**Background**

Gear jobbing shops cut small batches of spur and helical gears, changing work several times a week. They need a horizontal gear hobbing machine that one setter prepares and that then runs each cut unattended. Many jobs are shafts with a gear near one end.

**Goals**

- Blanks to 320 mm diameter, and shafts to 95 mm diameter with 1.5 m behind the work holder; work and fixture to 130 kg.
- Hob travel of at least 340 mm; helix angles to 40° either way; 6 to 250 teeth.
- Hobs to 140 mm diameter, at 75 to 340 rpm.
- Cutting force of 7 kN on a 100 mm hob at up to 140 rpm.
- A 30-tooth, module 3 steel gear, 40 mm wide, cut in under 8 minutes. On this gear the hob must shift 90 mm to use fresh teeth.
- Feeds from 1 to 55 mm/min; return over the full travel in 45 s.
- Depth of cut readable to 0.02 mm, and the same after every cycle.
- Hob and blank stay in step if the power fails during a cut.

**Constraints**

- 40 machines a year.
- At most 2.7 m long, 1.6 m deep and 2.5 m high, cabinet doors shut; 6 t without fluids.
- Supply: three-phase 460 V, 60 Hz, 25 A.
- Existing fixtures: 203 mm nose, 139.73 mm recess, 1/2-13 UNC holes on a 171.45 mm circle.
- Existing hobs have a 31.75 mm bore; arbors have a Morse 5 taper.
- The users' tailstock, added later, grips a dovetail 77 mm wide at its widest, parallel to the work axis.
- Wet chips and coolant, two shifts a day. Opening a door to the gears must stop the machine.
- The maker is a machine builder with machining, gear cutting, grinding, sheet metal, welding and fitting shops. It buys from foundries, forges, heat treaters, moulders, and bearing, hydraulic and electrical suppliers.

The designer's answer:

**Where the long shaft goes**

The 1.5 m shaft settles the layout. On a vertical work spindle it would hang below the nose, so the nose would stand over 1.5 m high or the floor would need a pit. I lay the spindle horizontally and bore it 106.3 mm right through; the shaft leaves to the left into free air.

The hob needs feed, swivel and shift, and something must also set the depth. A third slide under the hob would add another joint to the tool side. I give depth to the work instead: the spindle rides in a slide on a column, above the hob. An overarm on that slide carries the tailstock dovetail, and an end support steadies its far end fore and aft.

The nearest corner of the dovetail lies 182 mm from the work axis (45 across, 176 up), so a 320 mm blank has 22 mm to spare. Centres open to 247.6 mm; that blank and a 140 mm hob touch at 230.

**Keeping hob and blank in step**

Two servomotors could be synchronised electronically, but on a power failure they coast apart unless they are buffered and braked. I use one motor and a closed gear train. The belt lies ahead of the point where the drives divide, so its slip does no harm.

The supply sets the motor. At 7.5 kW it draws 13 A, and the pumps and controls bring the total to about 21 A. An 11 kW motor would draw about 19 A and pass 25. Pulleys of 71 and 200 mm turn the main shaft at 1750 × 71/200 = 621 rpm, and a 21:84 final pair turns the hob at 155 rpm. Torque is 41 × 2.82 × 4 × 0.88 = 407 N m; 7 kN at 50 mm radius needs 350. The speed gears share 90 teeth: 26/64 gives 63 rpm and 64/26 gives 382. Every machine must be sent with the pairs 26/64, 30/60, 35/55 and 40/50, which aren't in the model yet. Used either way round, and with the fitted 45/45, they make nine speeds with no step over 28%.

The motor could sit on the hob head, but 85 kg would then swing with the swivel and the index drive would still have to come back. It stays in the bed. A splined shaft and two mitre pairs carry the drive up the swivel axis.

The index wheel has 120 teeth on a 454 mm pitch circle, larger than any blank, so its errors shrink at the work. One worm start makes the change gears 30/teeth. For 250 teeth that is 8.3:1, about 2.9:1 in each of two pairs. Two starts would ask 4.1:1 a pair, and larger wheels. The price is worm speed: six teeth at 75 hob rpm already turn the worm at 1500 rpm.

The worm's lower end slides in a mitre fixed in the bed, so I can't close the backlash by moving its axis. The two flanks have different leads: each millimetre of axial setting takes up 0.02 mm, by two ground shims.

For helical gears, a second set of change gears runs from the feed worm to a differential in the index train. For spur gears it is swung out and its worm locked.

**Down to the same depth every time**

The work must rise before the hob returns. A 125 mm cylinder with a 36 mm rod lifts it 25 mm: 11,250 mm² at 35 bar gives 39 kN. Slide, work and fixture weigh roughly 10 kN by estimate. Coming down, the piston lands on the cylinder base, and that metal stop is the depth datum.

Depth is set by a nut on the 6 mm pitch lift screw through a 12:1 worm. One dial turn is 0.5 mm, and 50 marks make 0.01 mm each.

Hand clamps would have to be freed every cycle. Four sprung shoes draw the slide into its V ways with about 5 kN each and let it move. PTFE liners keep the drag low.

**Slow feed, quick return**

The carriage runs on a V and a flat way, hardened alloy steel bars on the iron bed. The cut lies 542 mm above the feed screw, so 7 kN tips the carriage with 3.8 kN m. Its weight, about 470 kg by estimate, resists with only 1.3 over half its 568 mm length. Straps under the ways hold it down.

A Tr 40 × 10 screw, a 40:1 worm and a hydraulic motor drive the feed. Without further reduction, 1 mm/min means 4 motor rpm, and the motor runs steadily only from 20. A fixed 9:1 gearbox cures that but limits the return to 69 mm/min. I buy one that shifts between 9:1 and direct: 36 rpm for 1 mm/min, and 625 mm/min for the return. Thrust is 4 N m × 40 × 0.6 × 2π × 0.42 / 10 mm = 25 kN. The slip clutch opens at 29 kN, which is 119 MPa in the 17.6 mm relief of the screw's nut thread.

Dogs on a rod trip the limit switches; hard stops stand 7 mm beyond the full travel.

**What forty machines a year allow**

Bed, column, work slide, carriage and hob slide are GJL-300 iron, cast by the full-mould process. A foam pattern for each casting suits this volume and needs no draft; the rooms get coved edges and splayed corners. Smaller housings such as the bevel box and gear case are sand cast with draft. Portal milling, grinding and scraping finish the seats and guides.

The drive shafts are turned, splined or keyed, hardened and ground. The index wheel is a bronze ring shrunk on an iron hub; a five-axis machine cuts its teeth to the worm's own form, so that they touch along a line. Cabinet and pendant are cut and folded sheet.

I buy motors, pumps, NG6 valves, bearings, seals, belt, switches, lubricator and control gear.

**Order of assembly**

The bed is levelled and takes its ways, index mitres, carriage, feed screw and main shaft. Differential, worms, change gears, motor drive and pumps follow, then swivel and hob slide. Column and end support go on next. The work slide, built up with spindle, index wheel and worm, is brought to the column from the front and lowered, and its worm enters the bed's mitre. Shoes, lift cylinder, valves, cabinet, wiring and doors finish the machine.

**Against the brief**

- Blank diameter: met with the hob near mid-shift and at least 198 mm between centres at full depth; below that, as with small hobs, the spindle housing meets the blank. Shaft: missed. The 106.3 mm bore takes it, but its free end turns in the open behind the spindle and could catch a passer-by; the removable guard that it must get has to be worked out. 130 kg: met on lift force; deflection with a long overhang to be tested.
- Travel: met, 381 mm, but it starts 89 mm from the nose, so fixtures must hold the blank out.
- Helix: missed. The swivel turns 45°, but each lead needs its own change gears. At large angles the head can foul column, end support or a large, wide blank, and the dogs must shorten the travel. Where the travel left at 40° is too short for the buyer's gears, column and end support must stand farther apart, on a longer bed; length and mass must then be checked again against 2.7 m and 6 t.
- Teeth: missed. The fitted gears cut only 30. Other numbers need further change gears, and the extremes are to be tested. For few teeth, the highest hob speed that the index worm allows has to be worked out first. A set for the whole range, with lead gears, must go with every machine. Prime numbers from 97 up, and their doubles, need wheels too large for their place at module 2.5: these must have finer teeth, and the quadrant's clamp must move out of their way.
- Hob size: met; a 140 mm hob clears its slide by 10.5 mm. Hob speeds: missed as drawn. The fitted pair gives only 155 rpm; the four loose pairs must be added for 63 to 382 rpm.
- Cutting force: met on torque up to 155 rpm, 407 N m against 350; stiffness to be tested.
- Sample gear: 68 mm of feed with run-in, at 2 mm per work turn and 5.18 rpm, takes 6.6 minutes; to be tested.
- Shift: met on that gear, 101.6 mm. On a 320 mm blank with a 100 mm, module 3 hob only about 40 mm is usable, because the spindle housing and outboard support meet the blank.
- Feeds: met, 0.76 to 66 mm/min. Return: met, 37 s.
- Depth reading: met, 0.01 mm. Repeatability: to be tested.
- Staying in step: met by the closed train.
- Size: missed once the shaft has its guard. Without it the machine is 2.38 m long with the way cover run out, 1.44 m deep, 2.25 m high. A guard that ends 1.51 m behind the nose takes the length to 2.74 m, because the front way cover runs out to 1.23 m before the nose; that cover must telescope or be 50 mm shorter.
- Mass: 5.44 t allowed for without fluids; to be weighed.
- Supply: met, 21 A.
- Fixtures, hobs, arbors and tailstock dovetail: met, with a 203 mm nose, 139.73 mm recess, 1/2-13 UNC holes on 171.45 mm, a 31.75 mm arbor with Morse 5 taper, and a dovetail 77 mm wide.
- Gear doors: met; their switches are in series with the stop circuit.
- Wet chips and coolant: not shown. The ways have covers and wipers, but the feed screw and the splined main shaft lie open under the carriage; a cover for them has to be worked out.
- Two-shift life: the lives of bearings, gears and worms have to be worked out, then tested.

There are two more weak spots. The cutting zone is open, and for a machine that runs unattended that is a miss. It needs a guard suited to the work: each machine must get one that clears the swivelled head, is switched into the stop circuit and stays locked until the hob stands still. Its shape and its lock have to be worked out. Changing the belt means draining and removing the speed gears and pushing off the drive cover; the buyer must be asked whether he can bear that standstill.

The model that follows has neither of the two guards, nor the changed way cover, nor a cover for the feed screw and main shaft, nor a longer bed, nor the four loose speed pairs, nor the further index and lead gears. Next:

1. Design both guards and the cover for the feed screw and main shaft; they hold up the release.
2. Lay out the head at 40° and ask the buyer what travel he needs there; this holds up the bed and its castings.
3. Draw the four speed pairs, work out the set of index and lead gears, and lay out its largest wheels in the gear room; the set must be ready for the first machine.

design.py (build123d, millimetres) builds the pieces and their assembly, and ends with product, the parts list, where each made piece names the folder of its shop programs. Its other words: bodies: what moves as one, the first standing still; joins: how the copies of a body hold; joints: a tree, each at 0 in the pose drawn; stops: copies that meet at the end of a range; couples: gears, screws, belts and cables; followers: pushed along until they touch; springs: their two ends; order: each copy with the way it comes from, and how far; show: about six seconds of the product at work; yearly: how many are made in a year; spec: the ratings, loads, sizes and flows of such a product; drives: what moves each axis; tools: tool points with their payload; harnesses: wires and cables with their ends, holds and runs, cut to length. Part 1 of 12:

FILE: design.py
"""Horizontal gear hobbing machine, 356 mm work diameter by 381 mm hob travel."""
import functools
import math
from collections import namedtuple

from build123d import *

# x runs along the work spindle from its nose face, y across from its axis, z up from the floor.

X, Y, Z = Vector(1, 0, 0), Vector(0, 1, 0), Vector(0, 0, 1)
CUT, KEEP = Mode.SUBTRACT, Mode.INTERSECT

# ---------------------------------------------------------------- sizes

PLAY = 0.05  # running clearance of ways and plain bearings
TIGHT = 0.015  # a seat's size over the bore of its rolling bearing
PRESS = 0.04  # a pressed bush's or pin's size over its hole
CLOSE_IN = {"outboard": 0.1, "screw": 0.05, "planet": 0.04}  # a bush's bore is left so much wider, for what the press closes it by
SNUG = 0.02  # a centring spigot's size under its bore
SHRINK = 0.06  # the spigot's size over the bore of the index wheel, which is put on warm
DOWEL_FIT = 0.02  # a reamed hole's size under the pin that is driven into it
UNDERCUT = (2, 0.3)  # width and depth of the relief at a shaft's shoulder
GASKET, GASKET_GAP = 1, 0.8  # as cut, and as squeezed
FELT, FELT_GAP, WIPER_PLATE = 5, 4.5, 2
DRAFT = 1.5  # of sand castings
TICK = (0.8, 0.3, 1.6)  # graduations: width, depth, and the long ones over the short
PRESSURE_ANGLE, BACKLASH = 20, 0.05  # each tooth is thinned by this part of its module

# Axes as they stand, and their limits
WORK_Z, HOB_X, HOB_Z = 1150, 245, 1042.5
HOB_X_LIMITS = (88.9, 469.9)  # spindle nose to hob axis
CENTRE_LIMITS = (44.4, 247.6)  # work axis to hob axis
HOB_SHIFT = 101.6
LIFT_STROKE, SWIVEL_ANGLE = 25, 45
OVERTRAVEL = 7  # from a trip dog to the stop pin or the end support

# Bed
BED_LEFT, BASE_LEFT, HEAD_END, BED_RIGHT = -925, -820, -160, 1000
FOOT_FRONT, BOX_FRONT, BED_FRONT, BAY_BACK, BED_BACK = -309, -275, -205, 300, 690
FOOT_TOP, TRAY_FLOOR, TRAY_LIP, BAY_TOP, RAIL_TOP, BED_TOP = 70, 215, 260, 655, 690, 730
BED_WALL, BED_COVE = 25, (12, 10)  # the rooms' coves and splays
FEET = [(BASE_LEFT, -305), (688, BED_RIGHT)]
LEVELLERS = [(-765, -252), (-398, -252), (870, -252), (945, 648), (-765, 735), (-250, 735)]
GUTTER_X, GUTTER_FRONT, GUTTER_Z, GUTTER_BELLY = (HEAD_END - 30, BED_RIGHT - 1), -315, (212, 302), 65
CHIP_OPENING = (88, 470, 325, 522)
WELL, WELL_FLOOR = (-790, -585, -130, 200), 706  # holds the oil distributor
WELL_SLOT, WELL_CURB, BUNG = 32, (8, 6), (688, 10)  # the tubes' way down: its width; width and height of its curb; underside and thickness of its bung
WELL_DRAIN = (60, 10)  # y and size of the drilling from the well to the chip bay
INDEX_BOX = (BED_FRONT, 410, 200, 738)  # y and z of the change gear room at the left end
INDEX_SEAT, INDEX_FACE = -885, -907
END_WALL, DRIVE_SEAT, HOOD_TOP, HOOD_BACK = (895, 920), 982, 597, 612
GEAR_WALL_X, GEAR_WALL_Y = -570, 110  # inner walls that carry bearings
LOW_COVERS, LOW_COVER_Z, LOW_COVER = (163, 393, 579), 88, (184, 156, 12)
REAR_COVERS = (700, 450, -40)
COVER_HOLE, CHIP_DRAIN, BAY_FLOOR = 96, (190, 490, -100, 140), 320
SCREEN_SEAT = BAY_FLOOR - 12  # the chip screen lies in a well, below the sill of the opening
GUTTER_FLOOR, GUTTER_DRAIN_X, GUTTER_DRAIN = 264, 300, (100, 24)  # the way from the gutter to the sump
FOOT_COVE, PRY_SLOT = 14, (125, 205, 24)  # the blend of the front feet; y and height of the notch for a crowbar
GEAR_OIL_Z = 585  # the differential dips into the bath
INDEX_PLATE, INDEX_WINDOW = (-182, 384, 438, 716), (-168, 345, 470, 688)  # y and z
DISTRIBUTOR, OIL_TUBES, OIL_TUBE_D, OIL_TUBE_Z, OIL_TUBE_REACH = (-680, -20, WELL_FLOOR), (-45, -15, 15, 45), 10, 12, 95
HOSE_HOLE, CABLE_WINDOW = (-450, 450), (-295, 470)  # x and z in the rear and the front wall

# Bedways
V_WAY_Y, V_WAY_WIDTH, V_WAY_EDGE, V_WAY_TOP, V_WAY_END = -182, 80, 728, 756, 880
FLAT_WAY_Y, FLAT_WAY_WIDTH, FLAT_WAY_TOP, FLAT_WAY_END = 175, 90, 740, 828
WAY_START, RAIL_BACK = -158, 203
WAY_COVER_WIDTH, WAY_COVER_HEIGHT, WAY_COVER_SEAT, WAY_COVER_LENGTHS = 128, 32, 782, (410, 300)

# Gearing
SHAFT_Z, JOURNAL = 615, 30  # the main shaft lies under the swivel axis
SPEED_MODULE, SPEED_TEETH, SPEED_WIDTH = 3, 45, 26
SPEED_Z = SHAFT_Z - SPEED_MODULE * SPEED_TEETH
CHANGE_MODULE, CHANGE_SMALL, CHANGE_LARGE, CHANGE_WIDTH = 2.5, 40, 80, 22
CHANGE_CENTRES = CHANGE_MODULE * (CHANGE_SMALL + CHANGE_LARGE) / 2
CAP_SPIGOT, CAP_FLANGE, QUADRANT_TOP, GEAR_PLANE, SHAFT_END = 4, 10, 25, 28, 88  # from the wall outward
GEAR_NUT = GEAR_PLANE + 2 * CHANGE_WIDTH
END_THREAD, FINE, END_WASHER = 20, 1.5, (44, 20.5, 4)  # M20 x 1.5 on the ends of the gear shafts, and the washer under its nut
SHIM_RING = (61.9, 50, 1)  # DIN 988, picked to set the end play of a pair of bearings
SLEEVE_NUT, SPINDLE_NUT = (50, 68, 14), (130, 165, 28)  # lock nuts with a locking screw: thread, outside, width
FLINGER, FELT_SEAT = (96, 4, 0.5), 56  # outside, thickness and gap to the quill; the recess for a spline wiper
SPACER_D, SEAL_BORE, SEAL_WIDTH, LIP_GRIP = 40, 52, 7, 0.45  # lip seals, DIN 3760; the shaft spreads the lip so far
QUADRANT_CLAMP = (108, 52)  # radius, and angle from the stud
IDLER_PARK, IDLER_SLOT, IDLER_LUG = (110, 115), (85, 115), (66, 16, 52)  # a parked idler: radius and angle; its arm's slot; reach and half width of the lug, and its screw
LEAD_GAP = 8  # for spur teeth the lead quadrant is swung this far out of mesh
MITRE_MODULE, MITRE_TEETH, MITRE_FACE, MITRE_BACK = 4, 20, 18, 50
QUILL_D, QUILL_SEAT, QUILL_END, QUILL_SQUARE, SLEEVE_END = 96, 98, 110, 104, 124  # from the apex of the mitres
SPLINES, SPLINE_MINOR, SPLINE_MAJOR, SPLINE_WIDTH = 8, 32, 38, 6  # ISO 14
SPLINE_CORE, SPLINE_ROOT, SPLINE_NECK = 31.6, 29.4, 29  # all are centred on the flanks: the core of long shafts, root and neck of short ones
SEAL_JOURNAL = SPLINE_MINOR - PLAY  # of the main shaft; it is threaded through the sliding mitre
BULL_MODULE, BULL_TEETH, PINION_TEETH = 3, 84, 21
PINION_Z = HOB_Z - BULL_MODULE * (BULL_TEETH + PINION_TEETH) / 2


class WormSet(namedtuple("WormSet", "module teeth starts worm_d backlash duplex", defaults=[0, 0])):
    """A right-hand worm and its wheel; the module is the normal one. duplex: the two flanks differ in lead, so that the thread thickens by so much a millimetre toward +z."""

    @property
    def lead_angle(self):
        return math.degrees(math.asin(self.starts * self.module / self.worm_d))

    @property
    def lead(self):
        return math.pi * self.worm_d * math.tan(math.radians(self.lead_angle))

    def flank(self, side, r, turns):
        """Where the thread's upper (1) or lower (-1) flank lies along the worm at radius r, so many turns on from the middle of the mesh."""
        half = self.lead / self.starts / 4 - (r - self.worm_d / 2) * math.tan(math.radians(PRESSURE_ANGLE))
        return side * half + turns * self.lead * (1 + side * self.duplex / 2)

    @property
    def centres(self):
        return (self.module * self.teeth / math.cos(math.radians(self.lead_angle)) + self.worm_d) / 2


INDEX_SET = WormSet(3.78, 120, 1, 71, 0.04, 0.02)  # wheel of about 454.2 pitch diameter; index gears are 30 over the teeth of the work
FEED_SET = WormSet(3, 40, 1, 48, 0.15)  # feed screw and differential carrier
DEPTH_SET = WormSet(2.5, 36, 3, 32)  # 0.5 of depth for a turn of the dial
INDEX_X, INDEX_Y = -720, INDEX_SET.centres  # the upright worm shaft; the differential lies at the same x
CARRIER_D, CARRIER_HALF, CARRIER_ROOM, WORM_WHEEL_WIDTH = 138, 64, MITRE_BACK + PLAY, 24
PLANET_PIN, PLANET_BORE = 20, 26
CARRIER_JOINT, CARRIER_END, SIDE_HUB, SIDE_BORE = 46, 74, 48, 25
THRUST_RING, THRUST_RING_SEAT, CARRIER_FLOAT = (62, 50, 25), 8, 0.1  # outside, bore and length; how deep it is pressed in; the carrier's end play
SLEEVE_SEAT, SLEEVE_SPIGOT, SLEEVE_FLANGE = GEAR_WALL_X + 2, 3, (90, 8)  # the thrust sleeve, on the gear room's wall
FIXED_X, BEARING_LIP, CIRCLIP = SLEEVE_SEAT + SLEEVE_SPIGOT, (45, 4), (23.9, 1.3, 1.2)  # the main shaft's fixed bearing; DIN 471 25: groove, its width, the ring's thickness
LEAD_X, LEAD_Z = INDEX_X - CARRIER_HALF - WORM_WHEEL_WIDTH / 2, SHAFT_Z - FEED_SET.centres
SCREW_Y, SCREW_Z, SCREW_D, SCREW_PITCH, SCREW_THREAD = -95, 550, 40, 10, (270, 800)  # Tr 40 x 10
THRUST_X = (-585, -510)
FEED_X, FEED_Z = -612, SCREW_Z - FEED_SET.centres
WORM_LENGTH, WORM_TAIL, WORM_BOSS_Y = 50, 28, 156
SAE_B_SHAFT, SAE_B_HOLE = (22.23, 41), 14.3  # the feed motor, SAE B
GEARBOX_LENGTH, FEED_REDUCTION = 90, 9  # its gearbox reduces for cutting, and drives straight through for rapid traverse

# Main motor, NEMA 215T, and its belt, four ribs XPZ 1412
MOTOR_X, MOTOR_Y, MOTOR_PAD, MOTOR_BASE, MOTOR_HEIGHT = 894, 488.6, 305, 330, 133.4
MOTOR_Z = MOTOR_BASE + MOTOR_HEIGHT
MOTOR_SHAFT, MOTOR_FEET, MOTOR_FEET_X = (34.9, 86), (177.8, 215.9), -177.8
MOTOR_PLATE, MOTOR_RAILS, MOTOR_RAIL_END, TAKE_UP = (-138, 138, -137.5, 200), (-115, 115), 183, 15  # from the middle of the feet
JACK_BAR, JACK_DROP, JACK_LENGTH = (64, 52, 12), 28, 45  # the belt's take-up: its bar, and the M10 screw below the bar's own
MOTOR_GUIDE_Y, MOTOR_CLAMP_Y, SHOULDER_SCREW = -40, 163, (16, 12, 24, 11, 18)  # ISO 7379: shoulder, head, and the length of its M12
BELT_X, BELT_RIBS, BELT_PITCH, PULLEY_WIDTH, MOTOR_PULLEY, DRIVEN_PULLEY = 926, 4, 12, 52, 71, 200
SPEED_CASE_D, SPEED_RIM, SPEED_GEAR_X, SPEED_COVER_DEPTH = 236, 1018, 1008, 44
COVER_FLOAT = (0.3, 1)  # room behind the drive cover's bearings: the speed shaft's end play, and the main shaft's growth

# Carriage, swivel and hob slide; x from the swivel axis
CARRIAGE_X, CARRIAGE_Y, CARRIAGE_UNDER, CARRIAGE_TOP = (-220, 348), (-290, 288), 762, 812
STRAP_WIDTH, STRAP_THICK = 82, 22
SWIVEL_Z, SWIVEL_D, SWIVEL_PILOT, SWIVEL_FLAT, SWIVEL_NUT_Z = 828, 444, 130, 192, 880
T_SLOT_D, T_SLOT_LIP, T_BOLT_ANGLES, T_SLOT_ENTRY = 370, 811, (22, 158, 202, 338), 90  # DIN 650 T-slot 18, 30 deep
DOVETAIL_Z, DOVETAIL_HALF, DOVETAIL_ANGLE, GIB = (915, 945), 105, 60, 8
RAIL_HALF, HUMP_HALF, HUMP_TOP, HOB_SLIDE_TOP = 142, 55, 940, 962
HOB_NOSE_Y, HOB_FRONT_Y, HOB_REAR_Y, CASE_JOINT_Y, CASE_D, LOBE_D = 95, 118, 394, 398, 284, 108
DRAWBOLT_CAP_Y, PINION_CAP_Y, DRAWBOLT_HOLE = 525, 505, 100  # the seats of the gear case's two caps
PINION_CAP_TOP, HEAD_OIL_Z = 42, PINION_Z - 12  # the pinion dips into the hob head's oil, whose level an overflow keeps
VERNIER_ANGLE, VERNIER_SPACES, VERNIER_OUT = 225, 12, 26  # reads to 5 minutes
BULL_Y, PINION_BEARINGS_Y = (406, 451), (392, 466)
ARBOR_D, HOB_D, HOB_LENGTH, HOB_MODULE, HOB_GASHES = 31.75, 100, 100, 3, 12
OUTBOARD_Y = (-180, -120)
SHIFT_X, SHIFT_Z, SHIFT_D, SHIFT_PITCH, SHIFT_BRACKET_Y, SHIFT_LUG_Y = 126, 985, 20, 4, (-150, -90), (124, 174)
NUT_BRACKET_X, FEED_NUT_D, FEED_NUT_LENGTH = (200, 290), 60, 80
BOX_HALF, BOX_END, BOX_FLANGE, BOX_THROAT = 66, 70, (80, 104, 18), 44  # the bevel box
GALLERY_X, GALLERY_Y, GALLERY_Z, GALLERY_D = (-132, 228), 255, 780, 7  # oil drillings in the carriage
OIL_GROOVE, FLANK_GROOVE, WIPER_Z, INLET_Y, INLET_HEIGHT, CARRIAGE_TUBE_D = 6, 26, 752, 215, 11, 14
OIL_GROOVES = [*((V_WAY_Y + side * FLANK_GROOVE, V_WAY_EDGE + V_WAY_WIDTH / 2 - FLANK_GROOVE + 4) for side in (-1, 1)),
               *((FLAT_WAY_Y + side * 20, FLAT_WAY_TOP + 2) for side in (-1, 1))]  # y and the floor's z
TRIP_Y, TRIP_Z, TRIP_D, TRIP_FORK_X, TRIP_STROKE = -300, 630, 14, (-160, -122), 8
SWITCH_X, SWITCH_AXIS, SWITCH_REACH, SWITCH_TRAVEL = (-335, -255), 12.5, 21, 6
TRIP_GUIDES, GUIDE_WIDTH, TRIP_COLLAR = (-372, -218, -470), 20, (26, 16)  # the cam lies between the first two guides, the centring springs between the first and the third
TRIP_SPRING = (19, 1.6, 5, 42)  # outside, wire, active coils, free length: together 5 N/mm

# Column and lift
COLUMN_X, COLUMN_HALF, COLUMN_BACK, COLUMN_TOP, COLUMN_FOOT, COLUMN_WALL = -372, 172, 660, 1925, 45, 25
COLUMN_WAY_HALF, COLUMN_WAY_WIDTH, COLUMN_WAY_TIP, COLUMN_WAY_Y, COLUMN_WAY_START = 193, 76, 18, (147, 185, 220), 850
RECESS_BACK, ROOF_Z, STRAP_BOLTS = 262, 1897, 212
LIFT_X, LIFT_Y, LIFT_D, LIFT_PITCH = -338, 194, 36, 6  # Tr 36 x 6
ROD_D, BASE_SPIGOT = LIFT_D - PLAY, (60, 8)
FELT_Z = COLUMN_TOP - BASE_SPIGOT[1] - 2 * FELT_GAP  # two felt rings wipe and oil the rod
COLUMN_WAYS = [COLUMN_X + side * (COLUMN_WAY_HALF - COLUMN_WAY_WIDTH / 2) for side in (-1, 1)]
COLUMN_GALLERY, COLUMN_INLET_Y, OIL_HOSE_D = (104, 1866), 340, 10  # x from the column's middle and z; the drilling that feeds it, and its hose
PORT_Z, PORT_SEATS, TUBE_D = (COLUMN_TOP + 26, 2222), (77.5, 80.5), 10  # lifting and lowering port: height, and their seats from the axis
TUBE_X, TUBE_ENDS = -602, [(310, 820), (350, 820)]  # y and z at which the tubes enter the column
TUBE_STOP, TUBE_NUT = 14, 30  # from the seat of a cutting-ring union to the end of its tube, and of its nut
HAND_HOLE_Z = 900  # in the column's back
GAUGE_X, GAUGE_BLOCK, GAUGE_OFFSET = -492, (46, 60), 8
GUIDE_Z, ARM_Z, ARM_HEIGHT, PILOT_X = (1752, 1828), 1831, 34, -440
CYLINDER_Z, CYLINDER_BORE, PISTON_Z = (2040, 2205, 2245), 125, (2050, 2110)  # bore and piston

# Work slide; z from the work axis
DRUM_X, DRUM_D, NOSE_SEAT = (-795, -632), 530, -65
SLIDE_WALL, SLIDE_BACK, SADDLE_Z = 22, 125, (-222, 498)
BARREL = [(DRUM_D / 2, DRUM_X[0], 6), (DRUM_D / 2, DRUM_X[1] + 8, 40), (196, -535, 120), (178, -440, 300), (178, -250, 300), (150, -135, 150), (137, NOSE_SEAT)]  # radius, x, rounding
SLIDE_ROWS = [  # x, front y, bottom z, top z, radius of the upper and of the lower front edge
    (-612, -45, -150, 440, 50, 50), (-598, -80, -185, 480, 62, 60), (-565, -104, -205, 502, 75, 75), (-490, -130, -212, 507, 100, 100),
    (-380, -144, -212, 507, 115, 110), (-270, -132, -212, 507, 105, 105), (-180, -106, -206, 507, 85, 90), (-130, -92, -140, 507, 76, 70),
    (-88, -83, 20, 507, 72, 50), (-64, -79, 128, 507, 70, 36), (-20, -75, 190, 507, 68, 26), (55, -72, 213, 506, 66, 20),
    (200, -72, 205, 498, 66, 16), (420, -72, 203, 464, 66, 14), (600, -72, 203, 434, 66, 14), (780, -72, 203, 403, 64, 14),
    (900, -72, 203, 381, 62, 14), (940, -68, 203, 366, 60, 14), (956, -56, 205, 342, 52, 14)]
ARM_WAY = (155, 956, 45, 122, 176)  # the tailstock's dovetail: x, y, and its underside
ARM_CAP, ARM_CAP_D, ARM_CAP_LENGTH = (958, 45, 291), 134, 90
NOSE_D, NOSE_THICK, SPINDLE_BORE, NOSE_RECESS, NOSE_CIRCLE = 203, 22, 106.3, 139.73, 171.45
FRONT_BEARING_X, REAR_BEARING_X = -70, -660
INDEX_WHEEL_WIDTH, INDEX_HUB_END, WORM_CASE_HALF, WORM_SHIM = 50, -760, 160, 5
GUARD, GUARD_FOOT, GUARD_RIM, GREASE_WAY = (50, 66), (106, 22), 8, (-44.5, 0)  # the index worm's cover: bore and outside; its foot; its centring rims; the grease hole
CLAMP_BOSSES = [(-1, 448, -104), (1, 448, -104), (-1, -185, -168), (1, -185, -60)]  # side, z, front y
CLAMP_SPRINGS, STUD_LIFT = (40, 20.4, 2.25, 9.5), 1  # DIN 2093 A 40, two pairs: outside, bore, thickness, height at 13 kN; the stud's head stays clear
ARM_SPRINGS = (31.5, 16.3, 1.75, 7.4)  # DIN 2093 A 31.5, two pairs, at 7.5 kN
SHOE_LENGTH, HEEL, HEEL_HEIGHT = 120, 9, 1.5  # of the clamp shoes
LINER, TOE_WIDTH, TOE_LENGTH, WAY_LINER_WIDTH = 1.5, 17, 108, 44  # glued strips of PTFE slideway liner
DIAL_X, DIAL_Y, DIAL_Z = LIFT_X - DEPTH_SET.centres, -160, 205
LUG_Z = (180, 262)
WAY_GALLERY, WAY_WIPER_Y, DRUM_SEAT = (120, 472), 146, (486, 6)  # y and z of the oil drilling behind the ways
DEPTH_RANGE = [HOB_Z + limit - WORK_Z for limit in CENTRE_LIMITS]
LIFT_THREAD = (WORK_Z + LUG_Z[0] - 12 + DEPTH_RANGE[0], WORK_Z + LUG_Z[1] + DEPTH_RANGE[1])
LAMP = (-122, 442, 236, 312, -76)

# End support
SUPPORT_X, SUPPORT_FOOT_X, SUPPORT_FOOT_Y, SUPPORT_Z, SUPPORT_FOOT = (830, 948), (825, 975), (-112, 432), 715, 55
SUPPORT_PAD = (810, 956, 135, 165, 1276, 1769)
ARCH_Y = (30, 278)

# Pendant and cabinet
SHEET, SHEET_RADIUS = 2.5, 3
PENDANT_X, PENDANT_Z, PENDANT_BACK, PEDESTAL_X = (37, 603), (1678, 1938), 102, (215, 422)
PANEL_FOOT_Y, PANEL_LEAN, PANEL_HEIGHT = -70, 13, 234
BUTTON_COLUMNS, BUTTON_PITCH, BUTTON_ROWS, BUTTON_HOLE = (-191, -134, -16), 58.5, (52, -5, -64), 30.5
COUNTER = (-165, -77, 116, 46)
CABINET_X, CABINET_Y, CABINET_Z = (-1138, 118), (730, 1000), (1232, 2230)
CHANNEL_Z, CHANNEL_HEIGHT, CHANNEL_WALL, CHANNEL_RADIUS = (1300, 1880), 80, 6, 10
CABINET_LIP, CABINET_MIDDLE = 25, sum(CABINET_X) / 2
DOOR_WIDTH, DOOR_DEPTH, DOOR_HEIGHT = (CABINET_X[1] - CABINET_X[0]) / 2 - 4, 20, CABINET_Z[1] - CABINET_Z[0]
LATCH_X, LATCH_TURN = DOOR_WIDTH - 50, 90  # from the hinged edge
LATCH_SPINDLE, SQUARE_DRIVE, TONGUE = 12, 8, (40, 20, 4)  # the tongue's reach, width and thickness
DOOR_FACE, DOOR_RIM = CABINET_Y[1] + 1 + DOOR_DEPTH, 14.5  # a rim round each opening presses into the door's gasket
POST_WIDTH, POST_TAB, DOOR_FOAM = 63, (44, 60, 5), (14, 6)  # centre post, its tabs, and the gasket's width and thickness
NIPPLE_Z, MAINS_GLAND_D = 1400, 25  # the leads pass from the cabinet into the column

# Control gear; u to the right and v upward from the middle of the mounting plate, as seen through the doors
PLATE_CENTRE, PLATE_SIZE, PLATE_FOLD, PLATE_STUD = (-530, 1835), (1120, 720), 18, (20, 22)
TOP_HAT, RAIL_START, GRID = (35, 27, 7.5, 1), -475, 25  # rails EN 60715; ducts have a slot, and devices a place, at each step of the grid
RAILS = {"breakers": (225, 775), "starters": (40, 775), "terminals": (-195, 950)}  # v and length
DUCT, DUCT_WALL, DUCT_SLOT, DUCT_ROWS, DUCT_LENGTH, RISER_U = (40, 60), 2, 14, (320, 130, -115), 950, -497
DUCT_FIXING = 6.5  # the length of the oblong holes in a duct's floor
WIRE_LEVEL, TIE_BAR_V, TIE_BAR, TIE_SPACER = 32, -290, (30, 4), 20  # wires lie so far above the plate
ISOLATOR_U, TRANSFORMER_AT, TRANSFORMER = 200, (400, 8), (150, 130, 150)
EARTH_STUD, CLIP_BAND, CORD_D = (12, 3, 16), (12, 1.5), 6.4  # flange, its height and the length; width and thickness; the switches' and valves' cables

# Services in the rear tray
PAN_Z, PAN_WIDTH, PAN_SLOPE = 632, 363, 8
UNION_THREAD, UNION_HEIGHT, HOSE_D = (13.16, 10), 36, 12  # G 1/4
COOLANT_HOSE_D, TAIL_BORE = 30, 15  # a 3/4 inch hose, and the way through its tail
MANIFOLD_AT, MANIFOLD_SIZE, STATIONS, SANDWICH = (-600, BED_BACK, 235), (300, 110, 70), (-70, 0, 70), 40  # feed, rapid, lift
GALLERIES = {"P": (20, 22), "A": (-22, 36), "B": (27, 50)}  # below the manifold's middle, and out from the bed
NG6_PORTS = {"P": (1.25, -10.4), "A": (-7.55, 0), "T": (1.25, 10.4), "B": (9.95, 0)}  # ISO 4401-03
NG6_BOLTS, NG6_PORT = [(-20.25, 15.5), (20.25, 16.25), (20.25, -16.25), (-20.25, -15.5)], 7
COOLANT_PUMP, HYDRAULIC_PUMP = (198, 490, 380), (-32, 480, 290)

# Rolling bearings: bore, outside, width; then the balls' diameter and number
BALL = {"6205": (25, 52, 15), "6206": (30, 62, 16, 9.5), "7010": (50, 80, 16, 8.7, 19)}
THRUST = (50, 70, 14, 7.938, 21)  # 51110
TAPER = {  # then widths and corner radii of cone and cup, the rollers' diameter and number, angles of race and rollers, apex, its distance to the rollers
    "30206": (30, 62, 17.25, 16, 14, 1, 1, 7.5, 16, 13.856, 11.927, -100.123, 111.295),
    "30208": (40, 80, 19.75, 18, 16, 1.5, 1.5, 9.4, 17, 13.856, 11.992, -131.026, 144.387),
    "30210": (50, 90, 21.75, 20, 17, 1.5, 1.5, 9.4, 20, 15.996, 14.12, -127.99, 143.474),
    "30212": (60, 110, 23.75, 22, 19, 2, 1.5, 11.8, 19, 14.931, 13.126, -170.172, 187.151),
    "32026": (130, 200, 45, 45, 34, 2.5, 2, 17, 26, 16.2, 14.7, -293, 326.5),
    "32028": (140, 210, 45, 45, 34, 2.5, 2, 17, 28, 17, 15.5, -293, 327.5)}
ROD_SEAL, PISTON_SEAL = (ROD_D, 46, 7), (110, CYLINDER_BORE, 10)  # U-cups: inside, outside, height
HOB_SEAL, PINION_SEAL, NOSE_SEAL, DRUM_SEAL = (85, 100, 9), (38, SEAL_BORE, SEAL_WIDTH), (170, 200, 15), (125, 150, 12)  # lip seals: shaft, bore, width
BARREL_RING, ROD_RING, GLAND_RING, DRAWBOLT_RING, PINION_RING = (120, 3), (20, 2.5), (75, 3), (95, 3), (57, 3)  # O-rings: bore, cord

# Keys, DIN 6885: shaft diameter -> width, height, depth in the shaft
KEYS = {22.23: (6.35, 6.35, 3.6), 25: (8, 7, 4), 30: (8, 7, 4), 31.75: (6.35, 6.35, 3.5), 34.9: (7.94, 7.94, 4.4), 36: (10, 8, 5), 50: (14, 9, 5.5), 130: (20, 12, 6)}
# Screws: size -> head diameter, socket
SOCKET_HEADS = {4: (7, 3), 5: (8.5, 4), 6: (10, 5), 8: (13, 6), 10: (16, 8), 12: (18, 10), 16: (24, 14), 20: (30, 17)}
CLEARANCE = {4: 4.5, 5: 5.5, 6: 6.6, 8: 9, 10: 11, 12: 13.5, 16: 17.5, 20: 22}
COARSE = {4: 0.7, 5: 0.8, 6: 1, 8: 1.25, 10: 1.5, 12: 1.75, 16: 2, 20: 2.5, 24: 3}
G14, G38, G12, G34, UNF34, UNC12 = (13.16, 1.337), (16.66, 1.337), (20.96, 1.814), (26.44, 1.814), (19.05, 1.588), (12.7, 1.954)  # diameter and pitch
TAP_DRILLS = {(8, 1.25): 6.8, (12, 1.75): 10.2, G14: 11.8, G38: 15.25, G12: 19, G34: 24.5, UNF34: 17.5, UNC12: 10.8}  # the others: diameter less pitch
DOWEL_PINS = {10: (24, 10), 16: (40, 18)}  # diameter -> length, and how far it stands out
SCREW_LENGTHS = {4: (8, 12, 40), 5: (10, 20, 40, 50, 90), 6: (12, 16, 20, 30, 70), 8: (20, 25, 30, 55, 80), 10: (30, 45, 60, 200), 12: (25, 35, 90), 16: (60, 80), 20: (80,)}  # kept in stock


# ---------------------------------------------------------------- features that many pieces share

def at(point, axis=Z, turn=0):
    """A place whose z lies along the axis; its x is the machine's x (y, on an axis along x), turned on by turn."""
    return Location(Plane(Vector(point), x_dir=Y if abs(axis.X) > 0.5 else X, z_dir=axis)) * Rot(0, 0, turn)


def polar(radius, degrees, centre=(0, 0)):
    return centre[0] + radius * math.cos(math.radians(degrees)), centre[1] + radius * math.sin(math.radians(degrees))


def ring_of(count, circle, start=0):
    return [polar(circle / 2, start + 360 * k / count) for k in range(count)]


def corners(width, height):
    return [(u * width / 2, v * height / 2) for u in (-1, 1) for v in (-1, 1)]


def outline(points):
    """A face through corners (u, v) or (u, v, radius)."""
    turning = sum(a[0] * b[1] - b[0] * a[1] for a, b in zip(points, [*points[1:], points[0]]))
    with BuildSketch() as sketch:
        Polygon(*[p[:2] for p in (points if turning > 0 else points[::-1])], align=None)
        for u, v, radius in (p for p in points if len(p) > 2 and p[2]):
            fillet(sketch.vertices().sort_by_distance((u, v, 0))[0], radius)
    return sketch.sketch


def frame(u0, u1, v0, v1, radius=0):
    return [(u0, v0, radius), (u1, v0, radius), (u1, v1, radius), (u0, v1, radius)]


def centred_at(u, v, width, height, radius=0):
    return frame(u - width / 2, u + width / 2, v - height / 2, v + height / 2, radius)


def splayed(u0, u1, v0, v1, splay):
    """A rectangle with its corners cut off."""
    side = lambda u, way: [(u + way * splay, v0), (u, v0 + splay), (u, v1 - splay), (u + way * splay, v1)]
    return side(u1, -1) + side(u0, 1)[::-1]


def across(axis, place):
    """The sketch plane square to an axis: (y, z) across x, (x, z) across y, (x, y) across z."""
    return {"x": Plane.YZ.offset(place), "y": Plane.XZ.offset(-place), "z": Plane.XY.offset(place)}[axis]


def prism(shape, axis, start, end, mode=Mode.ADD, edges=(0, 0), draft=0):
    """Extrudes corners or a sketch along an axis; edges: the radius of the rim at the start and at the end."""
    way = {"x": X, "y": Y, "z": Z}[axis] * math.copysign(1, end - start)
    face = across(axis, start) * (outline(shape) if isinstance(shape, list) else shape)
    if draft and face.face().normal_at().dot(way) < 0:
        face = face.face().mirror(across(axis, start))
    with BuildPart() as feature:
        extrude(face, abs(end - start), dir=way, taper=draft)
        for radius, which in zip(edges, (0, -1)):
            if radius:
                fillet(feature.faces().sort_by(Axis((0, 0, 0), way))[which].outer_wire().edges(), radius)
    add(feature.part, mode=mode)


def block(x0, x1, y0, y1, z0, z1, mode=Mode.ADD, r=0):
    """A box between limits, with all edges rounded by r."""
    with BuildPart() as feature:
        with Locations(((x0 + x1) / 2, (y0 + y1) / 2, (z0 + z1) / 2)):
            Box(abs(x1 - x0), abs(y1 - y0), abs(z1 - z0))
        if r:
            fillet(feature.edges(), r)
    add(feature.part, mode=mode)


def coved(x0, x1, y0, y1, z0, z1, r, splay):
    """A room in a foam pattern, with coves round floor and ceiling and splayed corners."""
    with BuildPart() as feature:
        prism(splayed(x0, x1, y0, y1, splay), "z", z0, z1, edges=(r, r))
    return feature.part


def rods(*sizes, mode=Mode.ADD):
    """Round bosses or cores, each by its point, axis, diameter and length."""
    add([Solid.make_cylinder(d / 2, length, Plane(at(point, axis))) for point, axis, d, length in sizes], mode=mode)


def rod(point, axis, d, length, mode=Mode.ADD):
    rods((point, axis, d, length), mode=mode)


def turned(profile, place=Location(), mode=Mode.ADD):
    """Revolves corners (r, z) or (r, z, radius) about the z of a place."""
    face = Plane.XZ * outline(profile)
    with BuildPart() as feature:
        revolve(face, Axis.Z)
    add(place * feature.part, mode=mode)


def stepped(start, steps, bore=0, lead=0, place=Location(), mode=Mode.ADD):
    """A shaft, sleeve or stepped bore from z = start through steps (diameter, z of its end); lead chamfers both ends."""
    profile, z = [], start
    for d, end in steps:
        profile, z = profile + [(d / 2, z), (d / 2, end)], end
    if lead:
        (r0, z0), (r1, z1) = profile[0], profile[-1]
        profile = [(r0 - lead, z0), (r0, z0 + lead), *profile[1:-1], (r1, z1 - lead), (r1 - lead, z1)]
    turned([(bore / 2, start), *profile, (bore / 2, z)], place, mode)


def necked(start, steps, bore=0):
    """A shaft through steps (diameter, z of its end, and a pitch if it is threaded), with chamfered edges and undercut shoulders."""
    profile, z, sizes = [], start, [0, *(step[0] for step in steps), 0]
    for before, (d, end, *pitch), after in zip(sizes, steps, sizes[2:]):
        wide, deep = (2 * pitch[0], 0.8 * pitch[0]) if pitch else UNDERCUT
        for edge, way, other in ((z, 1, before), (end, -1, after)):
            lead, corner = deep if pitch else 0.4 if other else 1, [(d / 2, edge)]
            if other >= d + (0 if pitch else 1):
                corner = [(d / 2 - deep, edge), (d / 2 - deep, edge + way * wide), (d / 2, edge + way * wide)]
            elif other < d - 1:
                corner = [(d / 2 - lead, edge), (d / 2, edge + way * lead)]
            profile += corner[::way]
        z = end
    turned([(bore / 2, start), *profile, (bore / 2, z)])


def bushing(outside, bore, z0, z1, lead=0.5):
    """A ring with its four edges chamfered."""
    side = [(0, z0 + lead), (0, z1 - lead), (lead, z1)]
    turned([(bore / 2 + lead, z0), *[(bore / 2 + r, z) for r, z in side], *[(outside / 2 - r, z) for r, z in side[::-1]], (outside / 2 - lead, z0)])


def lead_in(d, place, size=1):
    """Chamfers the mouth of a bore; the place's z points out of it."""
    turned([(0, -size), (d / 2, -size), (d / 2 + size, 0), (0, 0)], place, CUT)


def ring_groove(o_ring, z):
    """Round a spigot, for an O-ring about z."""
    bore, cord = o_ring
    turned(frame(bore / 2, bore / 2 + cord, z - 0.68 * cord, z + 0.68 * cord), mode=CUT)


def seal_seat(seal, place):
    """The bore for a lip seal; the place's z points out of it."""
    add(hole(place, (seal[1], seal[2] + 1)), mode=CUT)
    lead_in(seal[1], place, 0.7)


def hole(place, *steps, pointed=False):
    """The room of a hole below a place, through steps (diameter, depth); pointed: with the drill's cone."""
    profile, z = [], 0
    for d, depth in steps:
        profile, z = profile + [(d / 2, 0, z), (d / 2, 0, -depth)], -depth
    return place * Solid.revolve(Face(Wire.make_polygon([(0, 0, 0), *profile, (0, 0, z - 0.3 * d * pointed)])), 360, Axis.Z)


def tap_drill(d, pitch):
    return TAP_DRILLS.get((d, pitch), d - pitch)


def hexagon(flats):
    return ring_of(6, flats / math.cos(math.radians(30)))


def oval(u, v0, v1, d):
    with BuildSketch() as sketch:
        with Locations((u, (v0 + v1) / 2)):
            SlotCenterToCenter(v1 - v0, d, rotation=90)
    return sketch.sketch


def bent_tube(points, d, wall, radius):
    with BuildPart() as tube:
        with BuildLine() as path:
            FilletPolyline(*points, radius=radius)
        with BuildSketch(Plane(Vector(points[0]), z_dir=Vector(points[1]) - Vector(points[0]))):
            Circle(d / 2)
            Circle(d / 2 - wall, mode=CUT)
        sweep(path=path.wire())
    return tube.part


# ---------------------------------------------------------------- teeth, threads, keys and splines

def half_tooth(module, teeth, radius, helix=0):
    """Half the angle, in degrees, that an involute tooth fills at a radius."""
    slant = math.cos(math.radians(helix))
    pitch, pressure = module * teeth / 2 / slant, math.atan(math.tan(math.radians(PRESSURE_ANGLE)) / slant)
    roll = math.acos(min(1, pitch * math.cos(pressure) / radius))
    return math.degrees((math.pi / 2 - BACKLASH) / teeth + math.tan(pressure) - pressure - math.tan(roll) + roll)


def gear_face(module, teeth, helix=0):
    """The section of an involute wheel, with a tooth on +x."""
    pitch = module * teeth / 2 / math.cos(math.radians(helix))
    root, tip = pitch - 1.25 * module, pitch + module
    flank = [(r, half_tooth(module, teeth, r, helix)) for r in (root + (tip - root) * k / 5 for k in range(6))]
    rim = []
    for middle in (360 * k / teeth for k in range(teeth)):
        up = [Vector(polar(r, middle - half)) for r, half in flank]
        down = [Vector(polar(r, middle + half)) for r, half in flank[::-1]]
        rim += [Edge.make_spline(up), Edge.make_three_point_arc(up[-1], polar(tip, middle), down[0]), Edge.make_spline(down),
                Edge.make_three_point_arc(down[-1], polar(root, middle + 180 / teeth), polar(root, middle + 360 / teeth - flank[0][1]))]
    return Face(Wire(rim))


def toothed(module, teeth, z0, z1, helix=0):
    """A toothed disc; a right-hand helix is positive, and its middle section has a tooth on +x."""
    face = gear_face(module, teeth, helix)
    if helix:
        twist = math.degrees((z1 - z0) * 2 * math.sin(math.radians(helix)) / (module * teeth))
        add(Pos(0, 0, z0) * Rot(0, 0, -twist / 2) * Solid.extrude_linear_with_rotation(face, (0, 0, 0), (0, 0, z1 - z0), twist))
    else:
        extrude(Pos(0, 0, z0) * face, z1 - z0, dir=Z)


def mitre_teeth():
    """The toothed head of a straight mitre gear: apex at the origin, back face at z = MITRE_BACK, a tooth on +x."""
    cone, virtual = MITRE_MODULE * MITRE_TEETH / math.sqrt(2), MITRE_TEETH * math.sqrt(2)
    toe = 1 - MITRE_FACE / cone
    spot = lambda height, part=1: (part * (cone + height) / math.sqrt(2), part * (cone - height) / math.sqrt(2))
    heel_in, toe_in = spot(-2 * MITRE_MODULE), spot(-2 * MITRE_MODULE, toe)
    turned([(0, toe_in[1]), toe_in, spot(MITRE_MODULE, toe), spot(MITRE_MODULE), heel_in, (heel_in[0], MITRE_BACK), (0, MITRE_BACK)])
    radii = [cone + MITRE_MODULE * h for h in (-1.25, -0.75, -0.25, 0.25, 0.75, 1.25)]
    flank = [polar(r, 180 / virtual - half_tooth(MITRE_MODULE, virtual, r)) for r in radii]
    sections = []
    for part in (toe - 0.08, 1.08):
        left, right = ([Vector(spot(u - cone, part)[0], side * v * part, spot(u - cone, part)[1]) for u, v in flank] for side in (1, -1))
        sections.append(Wire([Edge.make_spline(left), Edge.make_line(left[-1], right[-1]), Edge.make_spline(right[::-1]), Edge.make_line(right[0], left[0])]))
    gap = Solid.make_loft(sections, ruled=True)
    add([Rot(0, 0, 360 * (k + 0.5) / MITRE_TEETH) * gap for k in range(MITRE_TEETH)], mode=CUT)


def helical_groove(pitch_d, pitch, starts, half_angle, height, depth, play, z0, z1):
    """Cuts a right-hand straight-sided thread between z0 and z1; a groove's middle crosses +x at z = 0."""
    r, lead, slope = pitch_d / 2, pitch * starts, math.tan(math.radians(half_angle))
    inner, outer = pitch / 4 + play / 2 - depth * slope, pitch / 4 + play / 2 + (height + 0.3) * slope
    section = Plane.XZ * outline([(r - depth, -inner), (r + height + 0.3, -outer), (r + height + 0.3, outer), (r - depth, inner)])
    one_turn = Solid.sweep(section.face(), Wire([Edge.make_helix(lead, lead, r)]), is_frenet=True)
    for start in range(starts):
        for k in range(math.floor(z0 / lead - 0.5), math.ceil(z1 / lead + 0.5)):
            add(Pos(0, 0, k * lead) * Rot(0, 0, 360 * start / starts) * one_turn, mode=CUT, clean=False)


@functools.cache
def worm_thread(gearing, length):
    """The threaded length of a worm, about z = 0."""
    with BuildPart() as worm:
        Cylinder(gearing.worm_d / 2 + gearing.module, length, rotation=(0, 0, 45))
        helical_groove(gearing.worm_d, math.pi * gearing.module / math.cos(math.radians(gearing.lead_angle)), gearing.starts, PRESSURE_ANGLE,
                       gearing.module, 1.25 * gearing.module, 0 if gearing.backlash else BACKLASH * gearing.module, -length / 2, length / 2)
    return worm.part


@functools.cache
def duplex_thread(gearing, length):
    """As worm_thread, with a lead of its own for each flank."""
    root, out, steps = gearing.worm_d / 2 - 1.25 * gearing.module, gearing.worm_d / 2 + gearing.module + 0.3, 24
    reach, beside = math.ceil(length / gearing.lead + 1 / gearing.starts), 0.5 / gearing.starts

    def groove(turns):
        edge = [(r, gearing.flank(side, r, turns - side * beside)) for side, radii in ((1, (root, out)), (-1, (out, root))) for r in radii]
        return [(*polar(r, 360 * turns), z) for r, z in edge]

    with BuildPart() as worm:
        Cylinder(gearing.worm_d / 2 + gearing.module, length, rotation=(0, 0, 45))
        for half in range(-reach, reach):
            half_turn = Solid.make_loft([Wire.make_polygon(groove((half + k / steps) / 2)) for k in range(steps + 1)])
            for start in range(gearing.starts):
                add(Rot(0, 0, 360 * start / gearing.starts) * half_turn, mode=CUT, clean=False)
    return worm.part


def wheel_rim(gearing, z):
    """The radii of a worm wheel's root and tip at a height: both are throated round the worm, and the tip is topped at the sides."""
    root, tip = (gearing.centres - math.sqrt((gearing.worm_d / 2 + k * gearing.module) ** 2 - z ** 2) for k in (1.25, -1))
    return root, min(tip, gearing.centres - gearing.worm_d / 2 + 1.5 * gearing.module)


def wheel_flank(gearing, side, radius, z):
    """The angle up to which the worm sweeps a gap of its wheel, at a radius and a height; the gap lies on +x."""
    def swept(angle):
        u, along = gearing.centres - radius * math.cos(angle), radius * math.sin(angle)
        turns = (along - gearing.flank(side, math.hypot(u, z), 0) - side * gearing.backlash / 2) / (gearing.lead * (1 + side * gearing.duplex / 2))
        return side * (angle - (2 * math.pi * turns - math.atan2(z, u)) * gearing.starts / gearing.teeth)

    tip = math.sqrt((gearing.worm_d / 2 + 1.5 * gearing.module) ** 2 - z ** 2)
    reach = math.acos(min(1, (gearing.centres - tip) / radius))
    return side * math.degrees(max(swept(reach * k / 100) for k in range(-100, 101)))


def worm_wheel(gearing, width):
    """A throated wheel whose flanks the worm generates, so that they touch it along a line; it has a tooth on +x."""
    pitch, sections = 360 / gearing.teeth, []
    for z in (width / 2 * math.sin(math.pi * k / 10) for k in range(-5, 6)):
        root, tip = wheel_rim(gearing, z)
        radii = [root + (tip - root) * k / 6 for k in range(7)]
        rising, falling = ([Vector(*polar(r, wheel_flank(gearing, side, r, z) - side * pitch / 2), z) for r in radii[::side]] for side in (1, -1))
        tooth = [Edge.make_spline(rising, parameters=list(range(7))), Edge.make_line(rising[-1], falling[0]),
                 Edge.make_spline(falling, parameters=list(range(7))), Edge.make_line(falling[-1], rising[0].rotate(Axis.Z, pitch))]
        sections.append(Wire([edge.rotate(Axis.Z, k * pitch) for k in range(gearing.teeth) for edge in tooth]))
    add(Solid.make_loft(sections))


def spline_face(play=0, flats=False):
    with BuildSketch() as sketch:
        if flats:
            RegularPolygon(SPLINE_ROOT / 2, SPLINES, major_radius=False, rotation=180 / SPLINES)
        else:
            Circle((SPLINE_CORE if play else SPLINE_MINOR) / 2)
        for k in range(SPLINES // 2):
            Rectangle(2 * SPLINE_MAJOR, SPLINE_WIDTH - play, rotation=360 * k / SPLINES)
        Circle(SPLINE_MAJOR / 2 - 2 * play, mode=KEEP)
    return sketch.sketch


def key_body(d, length):
    """A round-ended key as it lies on the +x side of its shaft, about z = 0."""
    width, height, depth = KEYS[d]
    with BuildPart() as key:
        with BuildSketch(Plane.YZ.offset(d / 2 - depth)):
            SlotOverall(length, width, rotation=90)
        extrude(amount=height)
    return key.part


def key_seat(d, length, middle):
    add(Pos(0, 0, middle) * key_body(d, length), mode=CUT)


def keyway_floor(d):
    _, height, depth = KEYS[d]
    return d / 2 - depth + height + 0.3


def keyed_bore(d, z0, z1):
    rod((0, 0, z0), Z, d, z1 - z0, CUT)
    block(0, keyway_floor(d), -KEYS[d][0] / 2, KEYS[d][0] / 2, z0, z1, CUT)


def ticks(d, z, count, length, every, only=None):
    """Graduations round a rim from z along the axis; each so many is longer. only: the numbers of those that are cut."""
    width, depth, longer = TICK
    marks = [Rot(0, 0, 360 * k / count) * Solid.make_box(1, width, length * (1 if k % every else longer), Plane((d / 2 - depth, -width / 2, z))) for k in only or range(count)]
    add(marks, mode=CUT)


def folded(points, thick=SHEET, radius=SHEET_RADIUS):
    """The section of a sheet that is bent along corners; the metal lies to the left of them."""
    path = [Vector(p) for p in points]
    ways = [(b - a).normalized() for a, b in zip(path, path[1:])]
    near, far = [], []
    for p, a, b in zip(path, [ways[0], *ways], [*ways, ways[-1]]):
        bend, q = a.cross(b).Z, p + Z.cross(a + b) * thick / (1 + a.dot(b))
        outer, inner = (0, 0) if abs(bend) < 1e-9 else (radius + thick, radius) if bend > 0 else (radius, radius + thick)
        near, far = near + [(p.X, p.Y, outer)], [(q.X, q.Y, inner)] + far
    return near + far


def eased(rows, count):
    """Rows at even steps, on curves through the given ones that never overshoot."""
    steps = [math.hypot(b[0] - a[0], max(abs(v - u) for u, v in zip(a[1:], b[1:]))) ** 0.5 for a, b in zip(rows, rows[1:])]
    rates = [[(v - u) / h for u, v in zip(a, b)] for a, b, h in zip(rows, rows[1:], steps)]
    slopes = [rates[0], *([2 * p * q / (p + q) if p * q > 0 else 0 for p, q in zip(a, b)] for a, b in zip(rates, rates[1:])), rates[-1]]
    out = []
    for i in range(count):
        s, k = i * sum(steps) / (count - 1), 0
        while k < len(steps) - 1 and s > steps[k]:
            s, k = s - steps[k], k + 1
        t, h = s / steps[k], steps[k]
        out.append([(1 + 2 * t) * (1 - t) ** 2 * a + t * (1 - t) ** 2 * h * p + t * t * (3 - 2 * t) * b + t * t * (t - 1) * h * q
                    for a, b, p, q in zip(rows[k], rows[k + 1], slopes[k], slopes[k + 1])])
    return out


# ---------------------------------------------------------------- the gear trains, each wheel turned into mesh with the one before

Gear = namedtuple("Gear", "point axis teeth turn", defaults=[0])


def place_of(gear, along=0):
    return at(gear.point, gear.axis, gear.turn) * Pos(0, 0, along)


def toward(gear, other):
    """The way from a gear's axis to the place where it meets the other."""
    gap = Vector(other.point) - Vector(gear.point)
    way = other.axis if gap.length < 1e-6 else gap
    return (way - gear.axis * way.dot(gear.axis)).normalized()


def bearing_angle(gear, other):
    plane, way = Plane(place_of(gear)), toward(gear, other)
    return math.degrees(math.atan2(way.dot(plane.y_dir), way.dot(plane.x_dir)))


def sense(a, b):
    return math.copysign(1, a.axis.cross(toward(a, b)).dot(b.axis.cross(toward(b, a))))


def meshed(driver, point, axis, teeth):
    gear = Gear(point, axis, teeth)
    pitches = sense(driver, gear) * bearing_angle(driver, gear) * driver.teeth / 360 + 0.5
    return gear._replace(turn=(bearing_angle(gear, driver) - pitches * 360 / teeth) % (360 / teeth))


def mitred(driver, axis):
    return meshed(driver, driver.point, axis, MITRE_TEETH)


def coaxial(gear, point, axis, teeth):
    """Another gear on the same key or splines."""
    return Gear(point, axis, teeth, gear.turn * gear.axis.dot(axis))


def worm_pair(gearing, wheel_point, wheel_axis, worm_point, worm_axis):
    wheel, worm = Gear(wheel_point, wheel_axis, gearing.teeth), Gear(worm_point, worm_axis, gearing.starts)
    return wheel._replace(turn=bearing_angle(wheel, worm)), worm._replace(turn=bearing_angle(worm, wheel))


def stud_angle(pivot, other, reach):
    """How far a quadrant is swung from the line between two shafts for its stud to lie at reach from the other."""
    span = math.dist(pivot, other)
    return math.degrees(math.acos((span ** 2 + CHANGE_CENTRES ** 2 - reach ** 2) / (2 * span * CHANGE_CENTRES)))


def up(z):
    return Pos(0, 0, z)


FLIP = Rot(180, 0, 0)
SLIDE, HEAD, COLUMN, LIFT = up(WORK_Z), Pos(HOB_X, 0, 0), Pos(COLUMN_X, 0, 0), Pos(LIFT_X, LIFT_Y, 0)
MOTOR, PAN = Pos(MOTOR_X, MOTOR_Y, MOTOR_Z), Pos(0, RAIL_BACK, PAN_Z) * Rot(PAN_SLOPE, 0, 0)
INDEX_QUADRANT = at((INDEX_FACE, INDEX_Y, SHAFT_Z), -X, 180 - stud_angle((INDEX_Y, 0), (0, 0), CHANGE_CENTRES))
LEAD_QUADRANT = at((LEAD_X, BOX_FRONT, LEAD_Z), -Y, math.degrees(math.atan2(FEED_Z - LEAD_Z, FEED_X - LEAD_X))
                   - stud_angle((LEAD_X, LEAD_Z), (FEED_X, FEED_Z), CHANGE_CENTRES + LEAD_GAP))
STUDS = [quadrant * Pos(CHANGE_CENTRES, 0, 0) for quadrant in (INDEX_QUADRANT, LEAD_QUADRANT)]

# Index train, from the work back to the main shaft
WORK_WHEEL, WORK_WORM = worm_pair(INDEX_SET, (INDEX_X, 0, WORK_Z), X, (INDEX_X, INDEX_Y, WORK_Z), Z)
WORM_MITRE = coaxial(WORK_WORM, (INDEX_X, INDEX_Y, SHAFT_Z), Z, MITRE_TEETH)
INDEX_MITRE = mitred(WORM_MITRE, -X)
INDEX_D = coaxial(INDEX_MITRE, (INDEX_FACE, INDEX_Y, SHAFT_Z), -X, CHANGE_SMALL)
INDEX_C = meshed(INDEX_D, tuple(STUDS[0].position), -X, CHANGE_LARGE)
INDEX_B = INDEX_C._replace(teeth=CHANGE_LARGE)
INDEX_A = meshed(INDEX_B, (INDEX_FACE, 0, SHAFT_Z), -X, CHANGE_SMALL)
SIDE_OUT = coaxial(INDEX_A, (INDEX_X, 0, SHAFT_Z), -X, MITRE_TEETH)
PLANETS = [mitred(SIDE_OUT, Z), mitred(SIDE_OUT, -Z)]
SIDE_IN = mitred(PLANETS[0], X)
# Hob train, from the speed gears to the bull gear
SPEED_DRIVEN = coaxial(SIDE_IN, (0, 0, SHAFT_Z), X, SPEED_TEETH)
SPEED_DRIVER = meshed(SPEED_DRIVEN, (0, 0, SPEED_Z), X, SPEED_TEETH)
SLIDING_MITRE = coaxial(SIDE_IN, (HOB_X, 0, SHAFT_Z), -X, MITRE_TEETH)
LOWER_MITRE = mitred(SLIDING_MITRE, Z)
UPPER_MITRE = coaxial(LOWER_MITRE, (HOB_X, 0, PINION_Z), -Z, MITRE_TEETH)
SWIVEL_MITRE = mitred(UPPER_MITRE, Y)
PINION = SWIVEL_MITRE._replace(teeth=PINION_TEETH)
BULL = meshed(PINION, (HOB_X, 0, HOB_Z), Y, BULL_TEETH)
# Feed, lead and depth
FEED_WHEEL, FEED_WORM = worm_pair(FEED_SET, (FEED_X, SCREW_Y, SCREW_Z), X, (FEED_X, SCREW_Y, FEED_Z), -Y)
LEAD_WHEEL, LEAD_WORM = worm_pair(FEED_SET, (LEAD_X, 0, SHAFT_Z), -X, (LEAD_X, 0, LEAD_Z), -Y)
LEAD_A = coaxial(FEED_WORM, (FEED_X, BOX_FRONT, FEED_Z), -Y, CHANGE_SMALL)
LEAD_D = coaxial(LEAD_WORM, (LEAD_X, BOX_FRONT, LEAD_Z), -Y, CHANGE_LARGE)
LEAD_C = meshed(LEAD_D, tuple(STUDS[1].position), -Y, CHANGE_SMALL)
# Each train has a reversing idler on an arm about its first gear; both are drawn parked, out of mesh
IDLER_ARMS = [at(gear.point, gear.axis, IDLER_PARK[1]) for gear in (INDEX_A, LEAD_A)]
IDLERS = [arm * Pos(IDLER_PARK[0], 0) for arm in IDLER_ARMS]
DEPTH_WHEEL, DEPTH_WORM = worm_pair(DEPTH_SET, (LIFT_X, LIFT_Y, WORK_Z + DIAL_Z), Z, (DIAL_X, LIFT_Y, WORK_Z + DIAL_Z), -Y)

# Six like mitre units: gear, the piece that holds the quill, the body of that piece, the body that turns
MITRES = [(INDEX_MITRE, "Bed", "frame", "index shaft"), (WORM_MITRE, "Bed", "frame", "worm sleeve"),
          (SLIDING_MITRE, "Bevel box", "carriage", "sliding mitre"), (LOWER_MITRE, "Bevel box", "carriage", "upright shaft"),
          (UPPER_MITRE, "Carriage", "carriage", "upright shaft"), (SWIVEL_MITRE, "Swivel", "swivel", "swivel mitre")]

SPINDLE = place_of(WORK_WHEEL, -INDEX_X)
SCREW = place_of(FEED_WHEEL, -FEED_X)
CARRIER = place_of(LEAD_WHEEL, LEAD_X - INDEX_X)
DIAL = place_of(DEPTH_WORM, LIFT_Y - DIAL_Y)
SHIFTER = at((HOB_X + SHIFT_X, 0, SHIFT_Z), Y)
PANEL = Pos(sum(PENDANT_X) / 2, PANEL_FOOT_Y, PENDANT_Z[0]) * Rot(90 + PANEL_LEAN, 0, 0) * Pos(0, PANEL_HEIGHT / 2, 0)
BUTTONS = [(x, z) for z in BUTTON_ROWS[:2] for x in BUTTON_COLUMNS[:2]] + [(BUTTON_COLUMNS[2] + k * BUTTON_PITCH, z) for z in BUTTON_ROWS for k in range(5)]

# Cast doors: the hinge line (x, y), and the heights at which the door's lugs lie on the bed's
LEAD_DOOR, LEAD_DOOR_DEPTH, LEAD_HINGE = (-925, -545, 236, 706), 100, (-948, -296)
INDEX_DOOR_DEPTH, INDEX_HINGE, DOOR_WALL = 90, (-942, 434), 9
HINGE_Z, HINGE_LUG, HINGE_PIN, DOOR_SWING = (345, 590), (34, 30), 12, 120
DOOR_HINGES = [Pos(LEAD_HINGE), Pos(INDEX_HINGE) * Rot(0, 0, -90)]  # the door lies toward x, the bed toward y
FEED_COVER = [(-532, 258, 40), (-275, 258, 50), (-172, 385, 30), (-172, 706, 35), (-532, 706, 35)]
FEED_COVER_DEPTH, FEED_WINDOW = 55, (-386, -208, 538, 652)
CABINET_HINGES = [(CABINET_X[0] - 7, CABINET_Y[1] + 8), (CABINET_X[1] + 7, CABINET_Y[1] + 8)]
CABINET_HINGE_Z, CABINET_SWING, HINGE_SCREWS = (1400, 2060), 195, ((-23, -8), (-23, -32))
# Inside each cast door: an interlock switch, a magnet on a post, and the height of the door's pads for both
DOOR_SWITCHES = [at((-596, BOX_FRONT, 280), -Y, -90), at((INDEX_SEAT, 0, 250), -X)]
DOOR_CATCHES = [at((-605, BOX_FRONT, 610), -Y), at((INDEX_SEAT, -45, 370), -X)]
DOOR_PAD, TONGUE_Y, MAGNET = 61, -14, (32, 10)
MANIFOLD = at(MANIFOLD_AT, Y)
